**Kick-off: engine-mounted sea water pump**

Builders of marine diesels of 10 to 50 hp need a flexible-impeller pump that bolts to the timing case and sends sea water to the heat exchanger. We plan 2,000 a year. It is a mid-priced product: cost counts, but not ahead of years in salt water.

**Duty.** The engine turns the pump at up to 3,500 rpm. At 1,750 rpm with no head it must deliver at least 22 l/min. It must work against 1.5 bar, prime itself 2 m above the water, and ask no more than 2 N m of the drive. The water is at 4 to 60 °C and has passed a strainer that lets 2 mm grit through.

**Engine side, fixed.**
- Recess 34.93 mm across and 3 mm deep, open to the oily timing case.
- Five tapped 1/4 in holes. From the shaft axis, up and left as you face the engine, in mm: (31.8, 10.3), (17.3, −31.8), (−10.3, 24.8), (−24.8, −17.3), (−24.5, 28).
- The driving shaft ends 6.5 mm inside the mounting face, in a cross slot 6 mm wide and 8 mm deep.

**Pipes, fixed.** Two female 3/8-18 NPT ports (ASME B1.20.1) point up, 44.5 mm apart and 62 mm from the mounting face, with their ends 41.4 mm above the shaft axis.

**Room and mass.** 95 mm out from the mounting face, 100 mm high, 90 mm wide; 1.5 kg at most.

**Care.** Leaking sea water must never reach the engine oil, also on engines that lie over with the ports to one side. The owner drains the pump before frost and changes the impeller each season, after about 300 hours, with hand tools.

**Making it.** We are a small maker of marine pumps. Tooling must pay for itself at this volume, and one fitter assembles each pump at a bench.

# The design

## What 22 l/min and 1.5 bar ask for

22 l/min at 1,750 rpm is 12.6 cm³ a turn before leakage. I aim for 14. Pressure parts are sized for 1.8 bar, a fifth over the duty.

- **Torque:** 1.8 bar × 14 cm³ / 2π = 0.4 N m. Vane rubbing adds about as much by estimate. The drive parts are sized for 1.5 N m.
- **Side load on the rotor from pressure:** at most 0.18 MPa × 49 × 22.2 mm = 196 N.
- **Push on the inner seal:** 0.18 MPa on the ring between 15.86 and 25.4 mm = 56 N.

## One line from tang to cover

The engine fixes the pilot, bolts, tang slot and ports. Between them, in order from the engine, come oil seal, open room, water seal, sleeve bearing, impeller and cover.

| Choice | Taken | Alternative | Why it loses |
|---|---|---|---|
| Bearing | One carbon sleeve, 25.4 mm long, wetted by the pumped water | Ball bearings | A common 15 mm bearing is 32 mm outside. Fitted through the 34.9 mm pilot, it leaves 1.45 mm of wall, and it must be kept dry |
| Rotor support | Overhung | Second bearing in the cover | The cover comes off every season and would have to be located accurately each time |
| Displacement | Cam 4.5 mm high, chamber 22.2 mm deep | Cam 3.5 mm high | The chamber grows to 28 mm, which lengthens pump and overhang |
| Cam | Milled in one with the chamber | Separate, screwed in | It could be renewed, but adds a piece and a screw hole to seal |
| Sealing | Two seals with an open room between | One seal | When it wears, sea water goes straight into the oil |
| Keeping the shaft in | Floor and cover trap the rotor | Collar between the seals | It would allow an impeller change on the engine, but it rubs in a dry room and the shaft no longer passes the seals from the cover end |

## Chamber, cam and vanes

The chamber is 49 mm across and the cam brings its wall in to a radius of 20 mm. Displacement is π × 4.5 × 44.5 × 22.2 = 14.0 cm³ a turn, or 24.4 l/min at 1,750 rpm.

The full-height cam spans 70° and six vanes stand 60° apart, so one vane always closes the short way between the ports. The long way is about 200°, so at least three vanes share the pressure: 0.5 bar each at 1.5 bar. I estimate that a vane lifts off the wall at about 0.7 bar.

The free impeller is 50.8 mm across, so each tip stands 0.9 mm beyond the wall. It is 22.5 mm wide, 0.3 mm more than the chamber, so that its ends seal too.

A single 13 mm window would leave the tips unsupported as they cross it. A 3 mm bar divides each window into two 5 mm slots, with a 4.6 mm land at each side. The slots pass 2 mm grit.

## Turning the rubber without clamping it

The tang is 5.5 mm thick, with 0.5 mm of play in the engine's slot. Its torsion is about 17 MPa at 1.5 N m, low for 316 stainless. At the other end, one flat on an 11.96 mm diameter drives a brass insert bonded into the rubber.

A phenolic washer sits in each end of the hub. Washers and insert measure 3.2 + 15 + 3.2 = 21.4 mm in a 22.2 mm chamber. The 0.8 mm of float means that the cover cannot clamp them.

## Keeping sea water out of the oil

Each seal turns its sprung lip to its own liquid. The room between them opens downward through a 24 × 6 mm slot. The slot reaches 12 mm to each side of the axis, so with the ports to one side its lower end is still below the 15.86 mm shaft.

The water seal is one size smaller than the oil seal (25.4 against 28.58 mm), so it passes the outer seat untouched. A retaining ring takes its 56 N.

Two shallow grooves in the chamber floor lie one vane pitch apart. A vane always stands between them, and its pressure step drives water under the hub to sleeve and seal.

## Pieces and processes at 2,000 a year

| Piece | Material | Process | What it asks of the shape |
|---|---|---|---|
| Body | Phosphor bronze | Sand cast with one core, turned at the engine end, milled from four sides | Parting along the shaft, ports along the pull, 1.5° draft, machining stock, bores that step down from one end |
| Shaft | Stainless steel 316 | Turned, milled, journal ground | Chamfers that spare the seal lips |
| Insert | Brass C360 | Turned, knurled, broached | A through bore |
| Impeller | Neoprene, 70 Shore A | Moulded round the insert | Straight vanes, one section along the pull |
| Washers, 2 | Phenolic laminate | Turned from rod | Alike on both faces |
| Cover | Phosphor bronze | Laser cut from 1/8 in plate, inner face ground | Holes wider than the plate is thick |

The drain boss is thick and far from any riser. The mould has a chill there, and the first castings are to be sectioned at that spot.

**Bought:** carbon sleeve, two lip seals, retaining ring, wire snap ring, 52 × 1.5 O-ring, four M4 × 10 screws, 1/8-27 NPT bronze plug. Seats and grooves follow their catalogue sizes.

## Assembly from two ends

1. From the engine end, press in the sleeve and the water seal, fit the retaining ring, then press in the oil seal.
2. Press the inner washer into the impeller, slide both onto the shaft, fit the snap ring and press in the outer washer.
3. With a sleeve over the tang, feed the rotor in from the cover end, tang first, twisting it so that the vanes fold.
4. Fit O-ring, cover and screws, then the plug with sealant.

## Check against the brief

| Target | Verdict |
|---|---|
| 22 l/min at 1,750 rpm | 24.4 by swept volume; leakage to be tested |
| 1.5 bar | Strength met at 1.8 bar: hoop stress in the chamber wall 0.18 × 24.5 / 5.5 = 0.8 MPa, cover screws 0.18 × π/4 × 57² / 4 = 115 N each, cover about 26 MPa in bending. Bronze yields above 100 MPa, an M4 screw in soft 316 above 1.5 kN. Vane sealing to be tested |
| 3,500 rpm, 2 m priming | To be tested; the 12 mm passages then carry about 7 m/s |
| 2 N m | About 0.8 plus seal drag by estimate; to be tested |
| Recess, bolts, slot, ports | Met: pilot 34.9 × 2 mm, 7.1 mm holes on the five centres, 5.5 mm tang 6 mm into the slot, ports 44.5 mm apart at 62 and 41.4 mm. The flange has no gasket against the oil in the model yet; one must be chosen |
| 95 × 100 × 90 mm | Met: 84.1 out, 88.2 high over the plug, about 77 wide |
| 1.5 kg | Met: 1.3 kg |
| 4 to 60 °C, salt water | Neoprene and nitrile stand the water's temperature; the oil's, at the oil seal, is to be asked of the engine builder; corrosion, above all of the shaft under the seal lips and in the carbon sleeve, to be tested |
| 2 mm grit | Passes the 5 mm slots; wear, and clogging of the 0.8 mm deep floor grooves, to be tested |
| No sea water in the oil | Drip path met in both positions; seal life to be tested |
| Draining | Chamber met with the ports up, turning the shaft; a little water stays behind the sleeve. If a freezing test shows that its ice harms sleeve or seal, that space needs its own drain. With the ports to one side the plug is at half height and can't empty it, so the owner's handbook has the seacock shut, the hoses taken off both ports and the shaft turned. The lower passage reaches 22.25 + 6 = 28.2 mm below the axis and the chamber 24.5 mm, so all but the last 0.5 mm in the chamber can run out. To be tested on a pump on its side before release for engines that lie over |
| Impeller change with hand tools | Met with screwdriver, wrench and pick, but the pump must come off the engine. The sleeve for the tang isn't in the model yet and must come with the spare impeller |
| 300 hours | To be tested |
| One fitter at a bench | Press fits and hand work only; time to be tested |
| Mid price, tooling that pays | Not costed; piece and tooling costs at 2,000 a year to be worked out before release |

Weak spots, still open:
- The overhung load bears hardest on the sleeve's cover end: about 300 N there under the 196 N side load. The vanes' push off the cam comes on top; the sleeve's load limit is to be checked with both.
- The water seal is a plain lip seal at roughly half the outlet pressure: 0.75 bar, where common ones are rated for 0.5 or less. Its maker must confirm 0.75 bar at 3,500 rpm, or a pressure-rated seal must replace it.
- O-ring squeeze is 20 percent nominal, but 11 to 28 percent at the worst tolerances. The low end is to be leak tested.
- The sleeve and vanes need water, so the pump must not be left running dry. How long it may prime dry is to be tested.

design.py (build123d, millimetres) builds the pieces and their assembly, and ends with product, the parts list, where each made piece names the folder of its shop programs. Its other words: bodies: what moves as one, the first standing still; joins: how the copies of a body hold; joints: a tree, each at 0 in the pose drawn; flexible: thin and springy; followers: pushed along until they touch; order: each copy with the way it comes from, and how far; show: about six seconds of the product at work; stands: false if it is held, hung or bolted down; mounted: what a wall, door or bench holds; part_of: the larger machine; limbs: a latch, tab or flap that bends as part of its piece; yearly: how many are made in a year; spec: the ratings, loads, sizes and flows of such a product; tolerances: datums, sizes and fits that matter, by piece.

FILE: design.py
"""Bronze flexible impeller pump for a marine diesel: five-bolt flange, tang drive."""
from functools import cache
from math import acos, degrees, pi, radians, tan

from build123d import *


# In the pieces, z runs along the shaft from the engine face to the cover, and the ports point along +x.
# On the engine the ports point up, and the drain and the weep slot down.
# Engine flange
flange_t = 8
flange_corners = [(21.5, -40.5, 7), (42, 14, 7), (-14.5, 35.5, 40), (-31.5, 36, 5.5), (-25.5, -0.5, 20), (-33, -20, 6.5)]  # x, y, radius
bolt_d, bolt_sink = 7.1, 8.2  # clear 1/4 inch bolts
bolt_square, bolt_centre, bolt_turn, fifth_bolt = 44.5, (3.5, -3.5), -19, (-24.5, 28)
pilot_d, pilot_h, pilot_chamfer = 34.9, 2, 0.4  # h7, for a 1 3/8 inch recess in the engine

# Casting
parting, draft, stock = 2, 1.5, 1.5  # the mould parts square to the ports, along the top of the side ribs
housing_d, housing_end, housing_taper = 38, 27, 6
relief_d, relief_w = 36, 4  # turned behind the flange
neck_d, neck_blend, rib_reach, rib_blend, rib_sweep = 31, 4, 20.5, 3, 2
head_d, head_front, head_crown, head_round = 60, 50.5, 2, 2
port_pitch, port_z, port_face = 44.5, 62, 41.4
boss_d, boss_round, boss_blend = 29, 3, 5
web_t, web_top, web_flank, web_round = 8, 33, 7, 2
rim_t, rim_blend = 4, 3
lug_front, lug_r, lug_flank, lug_nose = 64, 5.7, 20, 5
drain_z, drain_boss_d, drain_face, drain_blend = 60, 17, 38.5, 2

# Chamber, bores and passages
cover_z = 78
chamber_depth = 22.2
chamber_d, cam_lift, cam_half_angle, ramp_blend = 49, 4.5, 35, 15
groove_d, groove_w, groove_depth = 52.6, 2.2, 1.2  # stretches a 52 x 1.5 O-ring by 1 percent, so that it stays in
oil_bore, oil_seal_z, seal_w, lead_in, lead_l = 28.58, 3, 6.35, 0.3, 0.8  # for a 5/8 x 1 1/8 x 1/4 inch lip seal
water_bore, water_seal_z, water_lead_l = 25.4, 20, 1.5  # for a 5/8 x 1 x 1/4 inch lip seal, which passes the outer bores untouched
room_d, weep_z, weep_w, weep_l = 27, 13.5, 6, 24  # the room between the seals drains through a slot, with the ports up or to a side
clip_groove_d, clip_groove_w, seal_slack = 28.7, 1.5, 0.6  # for a 1 1/16 inch internal retaining ring
bearing_bore, bearing_l, bearing_end, throat_d = 22.22, 25.4, 53, 17.5  # for a 5/8 x 7/8 x 1 inch sleeve
flush_r, flush_depth, flush_reach = 3, 0.8, 15.5  # two grooves in the floor lead water under the hub to sleeve and seal
passage_d, passage_end = 12, 18
window_corners = [(14, 10), (18.5, 16.5), (23, 16.5), (23, 27), (12, 27), (0, 22)]  # it flares into the chamber, so that its ends are blunt
window_w, window_blend, window_round, bar_w, bar_t, bar_round = 13, 2.5, 2, 3, 2.5, 1  # a land on each side and a bar in the middle carry the vanes
floor_z, chamber_z = cover_z - chamber_depth, cover_z - chamber_depth / 2
oil_seat_z, water_seat_z, clip_z = oil_seal_z + seal_w, water_seal_z + seal_w, water_seal_z - seal_slack
displacement = pi * cam_lift * (chamber_d - cam_lift) * chamber_depth / 1000  # 14 cm3 a turn: 24.4 l/min at 1,750 rpm

# Threads. The pipe threads are NPT to ASME B1.20.1: the major diameter at the face, falling by 1 in 16
pipe_taper = 1 / 16
port_thread, port_lead, port_drill, port_sink = 17.05, 1.411, 14.7, 18.5  # 3/8-18 NPT, tap drill 37/64 inch
port_thread_l, port_drill_l = 13, 16
drain_thread, drain_lead, drain_drill, drain_sink, drain_hole = 10.24, 0.941, 8.6, 10.8, 4  # 1/8-27 NPT, tap drill R
drain_thread_l, drain_drill_l = 8.5, 10.2
port_tap, drain_tap = 16.7, 10.06  # a taper tap or plug is listed by one diameter, part way down its cone
screw_d, screw_lead, screw_drill, screw_l, screw_circle = 4, 0.7, 3.3, 10, 64.6  # M4
screw_thread_l, screw_drill_l = 9.2, 10.4

# Cover
cover_t, cover_tip, cover_waist, cover_round = 3, 39, 30.5, 5
cover_hole = 4.5

# Shaft
shaft_d, shoulder_chamfer = 15.86, 1.1  # 5/8 inch, for the seals and the sleeve
tang_z, tang_l, tang_d, tang_t, tang_chamfer, tang_turn = -12.5, 7.5, 13, 5.5, 0.4, -9  # enters the slot of the engine's drive
end_d, end_chamfer, end_gap, flat_at = 11.96, 0.8, 0.6, 4.8
wire_d, ring_groove_d, ring_groove_r, ring_play = 1, 11, 0.6, 0.25  # for a DIN 7993 A12 ring

# Impeller, neoprene of 70 Shore A
vanes, impeller_d, hub_d, bulb_d, root_round = 6, 50.8, 26, 4, 2
vane_root, vane_neck = 4.2, 2.8  # a vane lifts off the wall at 0.7 bar, and three stand between the ports
impeller_w, recess_d = 22.5, 21.5  # wider than the chamber, so that its ends seal on floor and cover
insert_d, insert_l, insert_bore, insert_flat = 20, 15, 12.04, 4.9
washer_d, washer_bore, washer_t, washer_chamfer = 21.9, 13.6, 3.2, 0.3  # the rubber grips them; they leave 0.8 of end float
recess_depth = (impeller_w - insert_l) / 2
insert_z = floor_z + recess_depth  # the end squeeze is all drawn at the cover; in use both ends share it
shoulder_z, shaft_end = insert_z - washer_t, cover_z - end_gap
flat_z, ring_z = insert_z - 1, insert_z + insert_l + ring_play + wire_d / 2

# Bought pieces
seal_tight, case_t, case_hole, case_round, lip_d = 0.1, 0.6, 19, 1.5, 15
bearing_d, bearing_id = 22.3, 15.92  # its outside before it is pressed in, its bore after
flutes, flute_r, flute_depth = 3, 1.25, 0.9  # water grooves along its bore
clip_t, clip_w, clip_gap, clip_hole = 1.27, 2.8, 6, 1.2  # drawn at one width, without its lugs
oring_d, oring_cord = 52, 1.5
pan_d, pan_h, pan_round, cross = 8, 3.1, 1.7, (4.4, 0.9, 2)  # ISO 7045, its cross recess drawn as two slots
plug_af, plug_head, plug_l, plug_stand = 11.1, 4.8, 9.7, 3.5  # 1/8-27 NPT, wrench tight

bore_steps = [(oil_bore + 2 * lead_in, -pilot_h), (oil_bore, lead_l - pilot_h), (oil_bore, oil_seat_z), (room_d, oil_seat_z), (room_d, clip_z),
              (water_bore, clip_z + water_lead_l), (water_bore, water_seat_z), (bearing_bore + 2 * lead_in, water_seat_z),
              (bearing_bore, water_seat_z + lead_l), (bearing_bore, bearing_end), (throat_d, bearing_end)]  # diameter, z
bolts = [(Pos(bolt_centre) * Rot(Z=bolt_turn) * place).position for place in GridLocations(bolt_square, bolt_square, 2, 2)] + [Vector(fifth_bolt)]
screws = [place.position for place in PolarLocations(screw_circle / 2, 4)]
ports = [Plane((port_face, side * port_pitch / 2, port_z), x_dir=(0, -side, 0), z_dir=(1, 0, 0)) for side in (1, -1)]
drain = Plane((-drain_face, 0, drain_z), z_dir=(-1, 0, 0))
flush_ways = [Vector(-1, 0).rotate(Axis.Z, side * 180 / vanes) for side in (1, -1)]  # a vane always stands between them, and its step in pressure drives the water
slope = tan(radians(draft))
UP = (Align.CENTER, Align.CENTER, Align.MIN)
DOWN = (Align.CENTER, Align.CENTER, Align.MAX)


def flange_outline():
    with BuildSketch() as outline:
        Polygon(*[corner[:2] for corner in flange_corners], align=None)
        for x, y, radius in flange_corners:
            fillet(outline.vertices().sort_by_distance((x, y, 0))[0], radius)
    return outline.sketch


def cover_outline():
    """Four bowed edges, with a corner at each screw."""
    with BuildSketch() as outline:
        with BuildLine():
            for turn in range(0, 360, 90):
                ThreePointArc(*[Vector(r, 0).rotate(Axis.Z, turn + 45 * k) for k, r in enumerate((cover_tip, cover_waist, cover_tip))])
        make_face()
        fillet(outline.vertices(), cover_round)
    return outline.sketch


def chamber_outline():
    """A circle with the cam between the ports: a smaller arc and two straight ramps."""
    wall, cam = chamber_d / 2, chamber_d / 2 - cam_lift
    top = Vector(cam, 0).rotate(Axis.Z, cam_half_angle)
    foot = Vector(wall, 0).rotate(Axis.Z, cam_half_angle + degrees(acos(cam / wall)))
    with BuildSketch() as outline:
        with BuildLine():
            ThreePointArc(top, (cam, 0), (top.X, -top.Y))
            ThreePointArc(foot, (-wall, 0), (foot.X, -foot.Y))
            mirror(Line(top, foot), Plane.XZ)
        make_face()
        fillet(outline.vertices().group_by(Axis.X)[0], ramp_blend)
    return outline.sketch


def impeller_outline():
    root, reach = (hub_d - 1) / 2, (impeller_d - bulb_d) / 2
    with BuildSketch() as outline:
        Circle(hub_d / 2)
        with PolarLocations(0, vanes):
            Polygon((root, -vane_root / 2), (reach, -vane_neck / 2), (reach, vane_neck / 2), (root, vane_root / 2), align=None)
        fillet(outline.vertices().filter_by(lambda corner: corner.center().length < reach), root_round)
        with PolarLocations(reach, vanes):
            Circle(bulb_d / 2)
    return outline.sketch


def pipe_thread(d, depth, stand=0, mode=Mode.SUBTRACT):
    """The cone of an NPT thread that is d across at a face: depth below that face, and stand above it."""
    with Locations((0, 0, stand)):
        Cone((d - depth * pipe_taper) / 2, (d + stand * pipe_taper) / 2, depth + stand, align=DOWN, mode=mode)


@cache
def make_casting():
    """Neck, head and bosses as cast, solid, with stock on the port, drain and cover faces."""
    head_r, back = head_d / 2, cover_z + 2 * stock
    with BuildPart() as boss:  # a port boss, widest at the parting
        length = port_face - parting + boss_round
        with Locations((0, 0, stock)):
            Cone(boss_d / 2 + length * slope, boss_d / 2 - stock * slope, length + stock, align=DOWN)
        fillet(boss.edges().sort_by(Axis.Z)[0], boss_round)
    with BuildPart() as rim:  # the seat of the cover
        with BuildSketch(Plane.XZ):
            root, face = head_r - rim_blend, cover_z - rim_t
            Polygon((root, face - 3 * rim_blend), (head_r + 1, face - 1), (cover_tip, face), (cover_tip, back), (root, back), align=None)
            fillet(vertices().sort_by(Axis.Y)[1], rim_blend)
        revolve()
        extrude(cover_outline(), amount=back, mode=Mode.INTERSECT)
    with BuildPart() as lug:  # metal round a cover screw
        with BuildSketch(Plane.XY.offset(lug_front)), Locations((screw_circle / 2, 0)):
            Circle(lug_r)
            tip, root = (Vector(x, lug_r).rotate(Axis.Z, -lug_flank) for x in (0, -2 * lug_r))
            Polygon(tip, root, (root.X, -root.Y), (tip.X, -tip.Y), align=None)
        extrude(amount=back - lug_front)
        fillet(lug.edges().group_by(Axis.Z)[0].sort_by(Axis.X)[1:], lug_nose)
    with BuildPart() as casting:
        with BuildSketch(Plane.XZ):  # head
            Polygon((0, head_front - head_crown), (head_r, head_front), (head_r, back + boss_blend), (0, back + boss_blend), align=None)
            fillet(vertices().sort_by(Axis.Y)[1], head_round)
        revolve()
        with Locations(ports):
            add(boss.part)
        fillet(casting.edges(Select.NEW), boss_blend)
        with BuildSketch(Plane.XZ):  # seal housing and neck
            waist = housing_end + housing_taper
            Polygon((0, flange_t), (housing_d / 2, flange_t), (housing_d / 2, housing_end), (neck_d / 2, waist), (neck_d / 2, floor_z), (0, floor_z), align=None)
            fillet(vertices().filter_by_position(Axis.Y, housing_end, waist), neck_blend)
        revolve()
        fillet(casting.edges(Select.NEW), neck_blend)
        with BuildSketch(Plane.XZ), Locations((chamber_d / 2, port_z)):  # web between the bosses
            Trapezoid(web_t, web_top - chamber_d / 2, 90 - web_flank, rotation=-90, align=(Align.CENTER, Align.MIN))
            fillet(vertices().group_by(Axis.X)[-1], web_round)
        extrude(amount=port_pitch / 2, both=True)
        fillet(casting.edges(Select.NEW), web_round)
        with BuildSketch(drain.offset(stock)):  # drain boss
            Circle(drain_boss_d / 2)
        extrude(amount=chamber_d / 2 - drain_face, taper=-draft)
        fillet(casting.edges(Select.NEW), drain_blend)
        split(bisect_by=Plane.XY.offset(back), keep=Keep.BOTTOM)
        add(rim.part)
        with PolarLocations(0, len(screws)):
            add(lug.part)
        with BuildSketch(Plane.XY.offset(flange_t)) as ribs:  # side ribs, rooted just inside the neck
            Trapezoid(2 * rib_reach, 2 * parting, 90 - 2 * draft, rotation=90)
            Circle(neck_d / 2 - 0.2)
            fillet(ribs.vertices(Select.LAST).filter_by_position(Axis.X, -2 * parting, 2 * parting), rib_blend)
        extrude(amount=floor_z - flange_t)
        crests = casting.edges(Select.NEW).filter_by(lambda edge: abs(edge.center().Y) > rib_reach - 0.25 and edge.center().Z > waist)
        fillet(crests, rib_sweep)  # the ribs sweep up into the head
    return casting.part


@cache
def make_passages():
    """The cored way from each port to its window in the chamber wall."""
    with BuildPart() as bar:
        with Locations((0, 0, chamber_z)):
            Cylinder(chamber_d / 2 + bar_t, bar_w)
        fillet(bar.edges().filter_by(GeomType.CIRCLE), bar_round)
    with BuildPart() as passages:
        with BuildSketch(Plane.XY.offset(chamber_z)):
            Polygon(*window_corners, align=None)
            fillet(vertices(), window_blend)
        extrude(amount=window_w / 2, both=True)
        fillet(passages.edges().filter_by(Plane.XY), window_round)
        with Locations(ports[0]):
            Cylinder(passage_d / 2, port_face - passage_end, align=DOWN)
        add(bar.part, mode=Mode.SUBTRACT)
        mirror(about=Plane.XZ)
    return passages.part


def make_body():
    with BuildPart() as body:
        add(make_casting())
        for face in (ports[0], drain, Plane.XY.offset(cover_z)):
            split(bisect_by=face, keep=Keep.BOTTOM)
        with BuildSketch(Plane.XY.offset(flange_t)):  # relief behind the flange
            Circle(housing_d)
            Circle(relief_d / 2, mode=Mode.SUBTRACT)
        extrude(amount=relief_w, mode=Mode.SUBTRACT)
        extrude(flange_outline(), amount=flange_t)
        Cylinder(pilot_d / 2, pilot_h, align=DOWN)
        chamfer(body.edges().sort_by(Axis.Z)[0], pilot_chamfer)
        with Locations([Plane(bolt, z_dir=(0, 0, -1)) for bolt in bolts]):
            CounterSinkHole(bolt_d / 2, bolt_sink / 2, flange_t, 90)
        with BuildSketch(Plane.XZ):  # the bores step down, each with a shoulder
            Polygon((0, -pilot_h), *[(d / 2, z) for d, z in bore_steps], (throat_d / 2, floor_z), (0, floor_z), align=None)
        revolve(mode=Mode.SUBTRACT)
        with Locations((0, 0, clip_z)):  # retaining ring groove
            Cylinder(clip_groove_d / 2, clip_groove_w, align=DOWN, mode=Mode.SUBTRACT)
        with BuildSketch(Plane.XY.offset(floor_z)):
            add(chamber_outline())
        extrude(amount=chamber_depth, mode=Mode.SUBTRACT)
        with Locations([Plane((0, 0, floor_z + flush_r - flush_depth), z_dir=way) for way in flush_ways]):  # water grooves
            Cylinder(flush_r, flush_reach, align=UP, mode=Mode.SUBTRACT)
            with Locations((0, 0, flush_reach)):
                Sphere(flush_r, mode=Mode.SUBTRACT)
        with BuildSketch(Plane.XY.offset(cover_z)):  # O-ring groove
            Circle(groove_d / 2 + groove_w)
            Circle(groove_d / 2, mode=Mode.SUBTRACT)
        extrude(amount=-groove_depth, mode=Mode.SUBTRACT)
        add(make_passages(), mode=Mode.SUBTRACT)
        with Locations([screw + (0, 0, cover_z) for screw in screws]):
            Hole(screw_d / 2, screw_thread_l)
            Hole(screw_drill / 2, screw_drill_l)
        with Locations(ports):
            CounterSinkHole(port_drill / 2, port_sink / 2, port_drill_l, 90)
            pipe_thread(port_thread, port_thread_l)
        with Locations(drain):
            CounterSinkHole(drain_drill / 2, drain_sink / 2, drain_drill_l, 90)
            pipe_thread(drain_thread, drain_thread_l)
            Hole(drain_hole / 2, drain_face / 2)
        with BuildSketch(Plane.YZ), Locations((0, weep_z)):  # weep slot
            SlotOverall(weep_l, weep_w)
        extrude(amount=-housing_d, mode=Mode.SUBTRACT)
    return body.part


def make_cover():
    with BuildPart() as cover:
        extrude(cover_outline(), amount=cover_t)
        with Locations(screws):
            Hole(cover_hole / 2)
    return cover.part


def make_shaft():
    tang_root = tang_z + tang_l
    with BuildPart() as shaft:
        with Locations((0, 0, tang_z)):
            Cylinder(tang_d / 2, tang_l, align=UP)
            Box(tang_t, shaft_d, tang_l, align=UP, mode=Mode.INTERSECT)
        chamfer(shaft.edges().group_by(Axis.Z)[0], tang_chamfer)
        with BuildSketch(Plane.XZ):
            journal, end = shaft_d / 2, end_d / 2
            Polygon((0, tang_root), (journal - shoulder_chamfer, tang_root), (journal, tang_root + shoulder_chamfer), (journal, shoulder_z), (end, shoulder_z),
                    (end, shaft_end - end_chamfer), (end - end_chamfer, shaft_end), (0, shaft_end), align=None)
            with Locations((ring_groove_d / 2 + ring_groove_r, ring_z)):
                Circle(ring_groove_r, mode=Mode.SUBTRACT)
        revolve()
        with BuildSketch(Plane.YZ):  # drive flat, with a lead-in for the insert
            Polygon((flat_at, flat_z), (shaft_d, flat_z), (shaft_d, shaft_end), (flat_at - end_chamfer, shaft_end), (flat_at, shaft_end - end_chamfer), align=None)
        extrude(amount=shaft_d, both=True, mode=Mode.SUBTRACT)
    return shaft.part


def make_insert():
    """Its skin is knurled for the bond, and its flatted bore takes the torque from the shaft."""
    with BuildPart() as insert:
        Cylinder(insert_d / 2, insert_l, align=UP)
        with BuildSketch():
            Circle(insert_bore / 2)
            split(bisect_by=Plane.XZ.offset(-insert_flat))
        extrude(amount=insert_l, mode=Mode.SUBTRACT)
    return insert.part


def make_impeller():
    """As moulded, with straight vanes; the chamber wall and the cam bend them back."""
    with BuildPart() as impeller:
        extrude(impeller_outline(), amount=impeller_w)
        Hole(insert_d / 2)
        with Locations((0, 0, 0), (0, 0, recess_depth + insert_l)):
            Cylinder(recess_d / 2, recess_depth, align=UP, mode=Mode.SUBTRACT)
    return impeller.part


def make_washer():
    """A thrust washer, alike on both faces. On the cover side its bore shuts the snap ring in."""
    with BuildPart() as washer:
        Cylinder(washer_d / 2, washer_t, align=DOWN)
        chamfer(washer.edges().filter_by(GeomType.CIRCLE), washer_chamfer)
        Hole(washer_bore / 2)
    return washer.part


def make_bearing():
    with BuildPart() as bearing:
        Cylinder(bearing_d / 2, bearing_l, align=DOWN)
        Hole(bearing_id / 2)
        chamfer(bearing.edges().filter_by(GeomType.CIRCLE), lead_in)
        with PolarLocations(bearing_id / 2 + flute_depth - flute_r, flutes):
            Hole(flute_r)
    return bearing.part


def make_seal_case(bore, double=False):
    """A cup that is open on the spring side. A double case has a wall at each end, and its rounded one covers the spring."""
    with BuildPart() as case:
        Cylinder((bore + seal_tight) / 2, seal_w, align=UP)
        fillet(case.edges().sort_by(Axis.Z)[0], case_round)
        offset(amount=-case_t, openings=case.faces().sort_by(Axis.Z)[-1])
        if double:
            with Locations((0, 0, seal_w)):  # the back wall, which carries the lip
                Cylinder(bore / 2, case_t, align=DOWN)
        Hole(case_hole / 2)
    return case.part


def make_seal_lip(bore):
    """Drawn free: a dust lip at the heel, and at the far end the sprung lip, which faces the liquid."""
    heel, lip, rim = case_hole / 2, lip_d / 2, bore / 2 - case_round
    with BuildPart() as seal:
        with BuildSketch(Plane.XZ):
            Polygon((heel, 0), (heel, case_t), (rim, case_t), (rim, 2), (heel + 0.5, 2), (heel + 0.5, 5.5), (lip + 1, 5.5), (lip, 4.5), (lip + 0.8, 2.5), (lip, 1.5), align=None)
        revolve()
    return seal.part


def make_retaining_ring():
    """It takes the water's push on the inner seal."""
    with BuildPart() as ring:
        with BuildSketch():
            Circle(clip_groove_d / 2)
            Circle(clip_groove_d / 2 - clip_w, mode=Mode.SUBTRACT)
            Rectangle(clip_groove_d, clip_gap, align=(Align.MAX, Align.CENTER), mode=Mode.SUBTRACT)
            with PolarLocations((room_d + clip_groove_d) / 4 - clip_w / 2, 2, start_angle=160, angular_range=80):
                Circle(clip_hole / 2, mode=Mode.SUBTRACT)
        extrude(amount=clip_t)
    return ring.part


def make_snap_ring():
    with BuildPart() as ring:
        Torus((ring_groove_d + wire_d) / 2, wire_d / 2)
        with Locations((0, end_d / 2, 0)):
            Box(wire_d, end_d / 2, end_d, mode=Mode.SUBTRACT)
    return ring.part


def make_oring():
    with BuildPart() as ring:
        Torus((oring_d + oring_cord) / 2, oring_cord / 2)
    return ring.part


def make_screw():
    with BuildPart() as screw:
        Cylinder(pan_d / 2, pan_h, align=UP)
        fillet(screw.edges().sort_by(Axis.Z)[-1], pan_round)
        with Locations((0, 0, pan_h)), PolarLocations(0, 2, angular_range=180):
            Box(*cross, align=DOWN, mode=Mode.SUBTRACT)
        Cylinder(screw_d / 2, screw_l, align=DOWN)
    return screw.part


def make_plug():
    with BuildPart() as plug:
        with BuildSketch():
            RegularPolygon(plug_af / 2, 6, major_radius=False)
        extrude(amount=plug_head)
        with Locations((0, 0, -plug_stand)):
            pipe_thread(drain_thread, plug_l - plug_stand, plug_stand, Mode.ADD)
    return plug.part


axis_height = 38.1
pump = Location((0, 0, axis_height), (-90, 0, 0))  # the flange faces -y
rotor = pump * Rot(Z=tang_turn)
impeller_place = pump * Pos(Z=floor_z) * Rot(Z=180 / vanes)

if __name__ == "__main__":
    assembly = Compound(children=[
        pump * make_body(),  # Body-1
        pump * Pos(Z=bearing_end) * make_bearing(),  # Sleeve bearing-1
        pump * Pos(Z=water_seal_z) * make_seal_case(water_bore),  # Water seal case-1
        pump * Pos(Z=water_seal_z) * make_seal_lip(water_bore),  # Water seal lip-1
        pump * Pos(Z=clip_z - clip_groove_w) * make_retaining_ring(),  # Retaining ring-1
        pump * Pos(Z=oil_seal_z) * make_seal_case(oil_bore, double=True),  # Seal case-1
        pump * Pos(Z=oil_seat_z) * Rot(X=180) * make_seal_lip(oil_bore),  # Seal lip-1
        rotor * make_shaft(),  # Shaft-1
        rotor * Pos(Z=insert_z) * make_washer(),  # Washer-1
        rotor * Pos(Z=insert_z) * make_insert(),  # Impeller insert-1
        impeller_place * make_impeller(),  # Impeller-1
        rotor * Pos(Z=ring_z) * make_snap_ring(),  # Snap ring-1
        rotor * Pos(Z=insert_z + insert_l + washer_t) * make_washer(),  # Washer-2
        pump * Pos(Z=cover_z - groove_depth / 2) * make_oring(),  # O-ring-1
        pump * Pos(Z=cover_z) * make_cover(),  # Cover-1
        *[pump * Pos(screw + (0, 0, cover_z + cover_t)) * make_screw() for screw in screws],  # Cover screw, thread lock
        pump * drain.offset(plug_stand).location * make_plug(),  # Drain plug-1
    ])


def vane(k):
    """A vane bends back about its root, against the way the shaft turns."""
    root = Rot(Z=360 * k / vanes) * Pos(hub_d / 2 + root_round / 2, 0, impeller_w / 2)
    box = (root * Box((impeller_d - hub_d) / 2, vane_root + root_round, impeller_w + 1, align=(Align.MIN, Align.CENTER, Align.CENTER))).bounding_box()
    return {"name": f"vane {k + 1}", "of": "Impeller-1", "box": [box.min, box.max], "at": (impeller_place * root).position,
            "axis": engine_side, "range": [0, 100]}

def flow(port, side):
    """The vanes part inlet from outlet: each port is open to the cell at its window, and the cells carry the water round."""
    cell = Rot(Z=side * 360 / vanes) * Pos((hub_d + chamber_d) / 4, 0, chamber_z - bar_w)
    ends = [(pump * port.offset(-port_thread_l / 4).location).position, (pump * cell).position][::side]
    return {"of": "sea water", "bar": 1.8, "in": ends[0], "out": ends[1], "bore": 10}  # one half of the way from inlet to outlet


red_bronze = "#c08068 bronze"  # bare metal

lip_seal = "twin-lip shaft seal 5/8 x 1 1/8 x 1/4 in, double brass case, NBR"
water_seal = "twin-lip water pump seal 5/8 x 1 x 1/4 in, brass case, NBR, stainless spring"
engine_side, cover_side = [0, -1, 0], [0, 1, 0]
product = {
    "name": "Flexible impeller sea water pump, engine mount",
    "yearly": 2000,
    "pieces": {
        "Body": {"folder": "body", "material": "phosphor bronze", "finish": red_bronze},
        "Cover": {"folder": "cover", "material": "phosphor bronze", "finish": red_bronze},
        "Shaft": {"folder": "shaft", "material": "stainless steel 316", "finish": "stainless steel"},
        "Impeller insert": {"folder": "insert", "material": "brass C360", "finish": "brass"},
        "Impeller": {"folder": "impeller", "material": "rubber CR", "finish": "black rubber"},  # 70 Shore A
        "Washer": {"folder": "washer", "material": "phenolic laminate", "finish": "brown plastic"},
        "Sleeve bearing": {"bought": "carbon graphite sleeve bearing 5/8 x 7/8 x 1 in, grooved bore", "material": "carbon graphite", "finish": "black", "grams": 9},
        "Seal case": {"bought": lip_seal, "material": "brass", "finish": "brass"},  # case and lip are one bonded unit with a garter spring
        "Seal lip": {"bought": lip_seal, "material": "rubber NBR", "finish": "black rubber"},
        "Water seal case": {"bought": water_seal, "material": "brass", "finish": "brass"},
        "Water seal lip": {"bought": water_seal, "material": "rubber NBR", "finish": "black rubber"},
        "Retaining ring": {"bought": "internal circlip for a 1 1/16 in bore, stainless", "material": "stainless spring steel 301", "finish": "stainless steel"},
        "Snap ring": {"bought": "round wire snap ring DIN 7993 A12, stainless 316", "material": "stainless steel 316", "finish": "stainless steel", "flexible": True},
        "O-ring": {"bought": f"ORING {oring_d}x{oring_cord}", "material": "rubber NBR"},
        "Cover screw, thread lock": {"bought": f"ISO7045 M{screw_d}x{screw_l}", "material": "stainless steel 316", "finish": "stainless steel"},  # with a locking patch
        "Drain plug": {"bought": "hexagon head pipe plug 1/8-27 NPT, bronze", "material": "phosphor bronze", "finish": "bronze",
                       "threads": [{"male": True, "d": drain_tap, "pitch": drain_lead, "from": [0, 0, 0], "to": [0, 0, -plug_l]}]},
    },
    "bodies": {"housing": ["Body-1"], "rotor": ["Shaft-1", "Washer-1", "Impeller insert-1", "Impeller-1", "Snap ring-1", "Washer-2"]},
    "joins": [["Sleeve bearing-1", "Body-1", "press"], ["Seal case-1", "Body-1", "press"], ["Water seal case-1", "Body-1", "press"],
              ["Washer-1", "Impeller-1", "press"], ["Washer-2", "Impeller-1", "press"],
              ["Impeller-1", "Impeller insert-1", "overmould"], ["Snap ring-1", "Shaft-1", "snap"], ["Retaining ring-1", "Body-1", "snap"]],
    "joints": [{"name": "drive", "type": "hinge", "on": "housing", "moves": "rotor", "at": [0, bearing_end - bearing_l / 2, axis_height], "axis": cover_side}],
    "limbs": [vane(k) for k in range(vanes)],
    "followers": [{"joint": f"vane {k + 1}", "between": [f"vane {k + 1}", "Body-1"], "toward": -1} for k in range(vanes)],
    "order": [
        {"put": ["Body-1"]},
        {"put": ["Sleeve bearing-1"], "from": engine_side, "travel": 60},
        {"put": ["Water seal case-1", "Water seal lip-1"], "from": engine_side, "travel": 30},
        {"put": ["Retaining ring-1"], "from": engine_side, "travel": 30},  # closed with pliers
        {"put": ["Seal case-1", "Seal lip-1"], "from": engine_side, "travel": 20},  # spring side toward the engine's oil
        {"group": "impeller", "steps": [{"put": ["Impeller insert-1"]}, {"put": ["Impeller-1"], "from": cover_side, "travel": 25},  # the rubber is moulded round the insert, not pushed on
                                        {"put": ["Washer-1"], "from": engine_side, "travel": 10}]},
        {"group": "rotor", "steps": [{"put": ["Shaft-1"]}, {"put": ["@impeller"], "from": cover_side, "travel": 30},
                                     {"put": ["Snap ring-1"], "from": cover_side, "travel": 10}, {"put": ["Washer-2"], "from": cover_side, "travel": 10}]},
        {"put": ["@rotor"], "from": cover_side, "travel": 100},  # with a twist that folds the vanes, and a sleeve over the tang
        {"put": ["O-ring-1"], "from": cover_side, "travel": 10},
        {"put": ["Cover-1"], "from": cover_side, "travel": 10},
        {"put": [f"Cover screw, thread lock-{k + 1}" for k in range(len(screws))], "from": cover_side, "travel": 15},
        {"put": ["Drain plug-1"], "from": [-1, 0, 0], "travel": 15},  # with thread sealant
    ],
    "show": [{"move": {"drive": 1080}, "seconds": 6, "steady": True}],
    "stands": False, "mounted": ["Body-1"], "part_of": "marine diesel engine",
    "spec": {"use": "wet, salt water, vehicle", "celsius": [4, 60], "rpm": 3500, "grams": 1300, "mates": [["Body-1", "NPT 3/8"]],
             "loads": [{"joint": "drive", "newton_metres": 1.5}, {"in": "Body-1", "bar": 1.8}],
             "flows": [flow(port, side) for port, side in zip(ports, (1, -1))]},
    "tolerances": {
        "Body": {"general": "ISO 2768-mK", "datums": [[0, pilot_d / 2 + 3, 0], [pilot_d / 2, 0, -pilot_h / 2]],
                 "features": [{"at": [pilot_d / 2, 0, -pilot_h / 2], "size": "h7"},
                              {"at": [oil_bore / 2, 0, oil_seal_z], "size": "H7", "position": 0.05},
                              {"at": [water_bore / 2, 0, water_seal_z + seal_w / 2], "size": "H7", "position": 0.05},
                              {"at": [bearing_bore / 2, 0, bearing_end - bearing_l / 2], "size": "H7", "position": 0.05},
                              {"at": [-chamber_d / 2, 0, chamber_z], "size": "H9", "position": 0.1, "ra": 0.8},
                              {"at": [0, hub_d / 2, floor_z], "place": 0.03, "ra": 0.8},
                              {"at": [0, (chamber_d + groove_d) / 4, cover_z], "place": 0.03},
                              {"at": [0, (groove_d + groove_w) / 2, cover_z - groove_depth], "place": 0.03}]},
        "Shaft": {"general": "ISO 2768-fK",
                  "features": [{"at": [shaft_d / 2, 0, water_seal_z], "size": "h7", "ra": 0.4}, {"at": [end_d / 2, 0, chamber_z], "size": "h8"},
                               {"at": [0, flat_at, chamber_z], "place": 0.03}]},
        "Impeller insert": {"general": "ISO 2768-fK", "datums": [[0, insert_d / 2 - 1, 0], [insert_bore / 2, 0, insert_l / 2]],
                            "features": [{"at": [insert_bore / 2, 0, insert_l / 2], "size": "H9"}, {"at": [0, insert_flat, insert_l / 2], "place": 0.05},
                                         {"at": [0, insert_d / 2 - 1, insert_l], "place": 0.05}]},
        "Washer": {"general": "ISO 2768-fK", "datums": [[0, throat_d / 2, 0]], "features": [{"at": [0, throat_d / 2, -washer_t], "place": 0.05}]},
        "Impeller": {"datums": [[hub_d / 2, 0, 0]], "features": [{"at": [hub_d / 2, 0, impeller_w], "place": 0.15}]},
    },
}
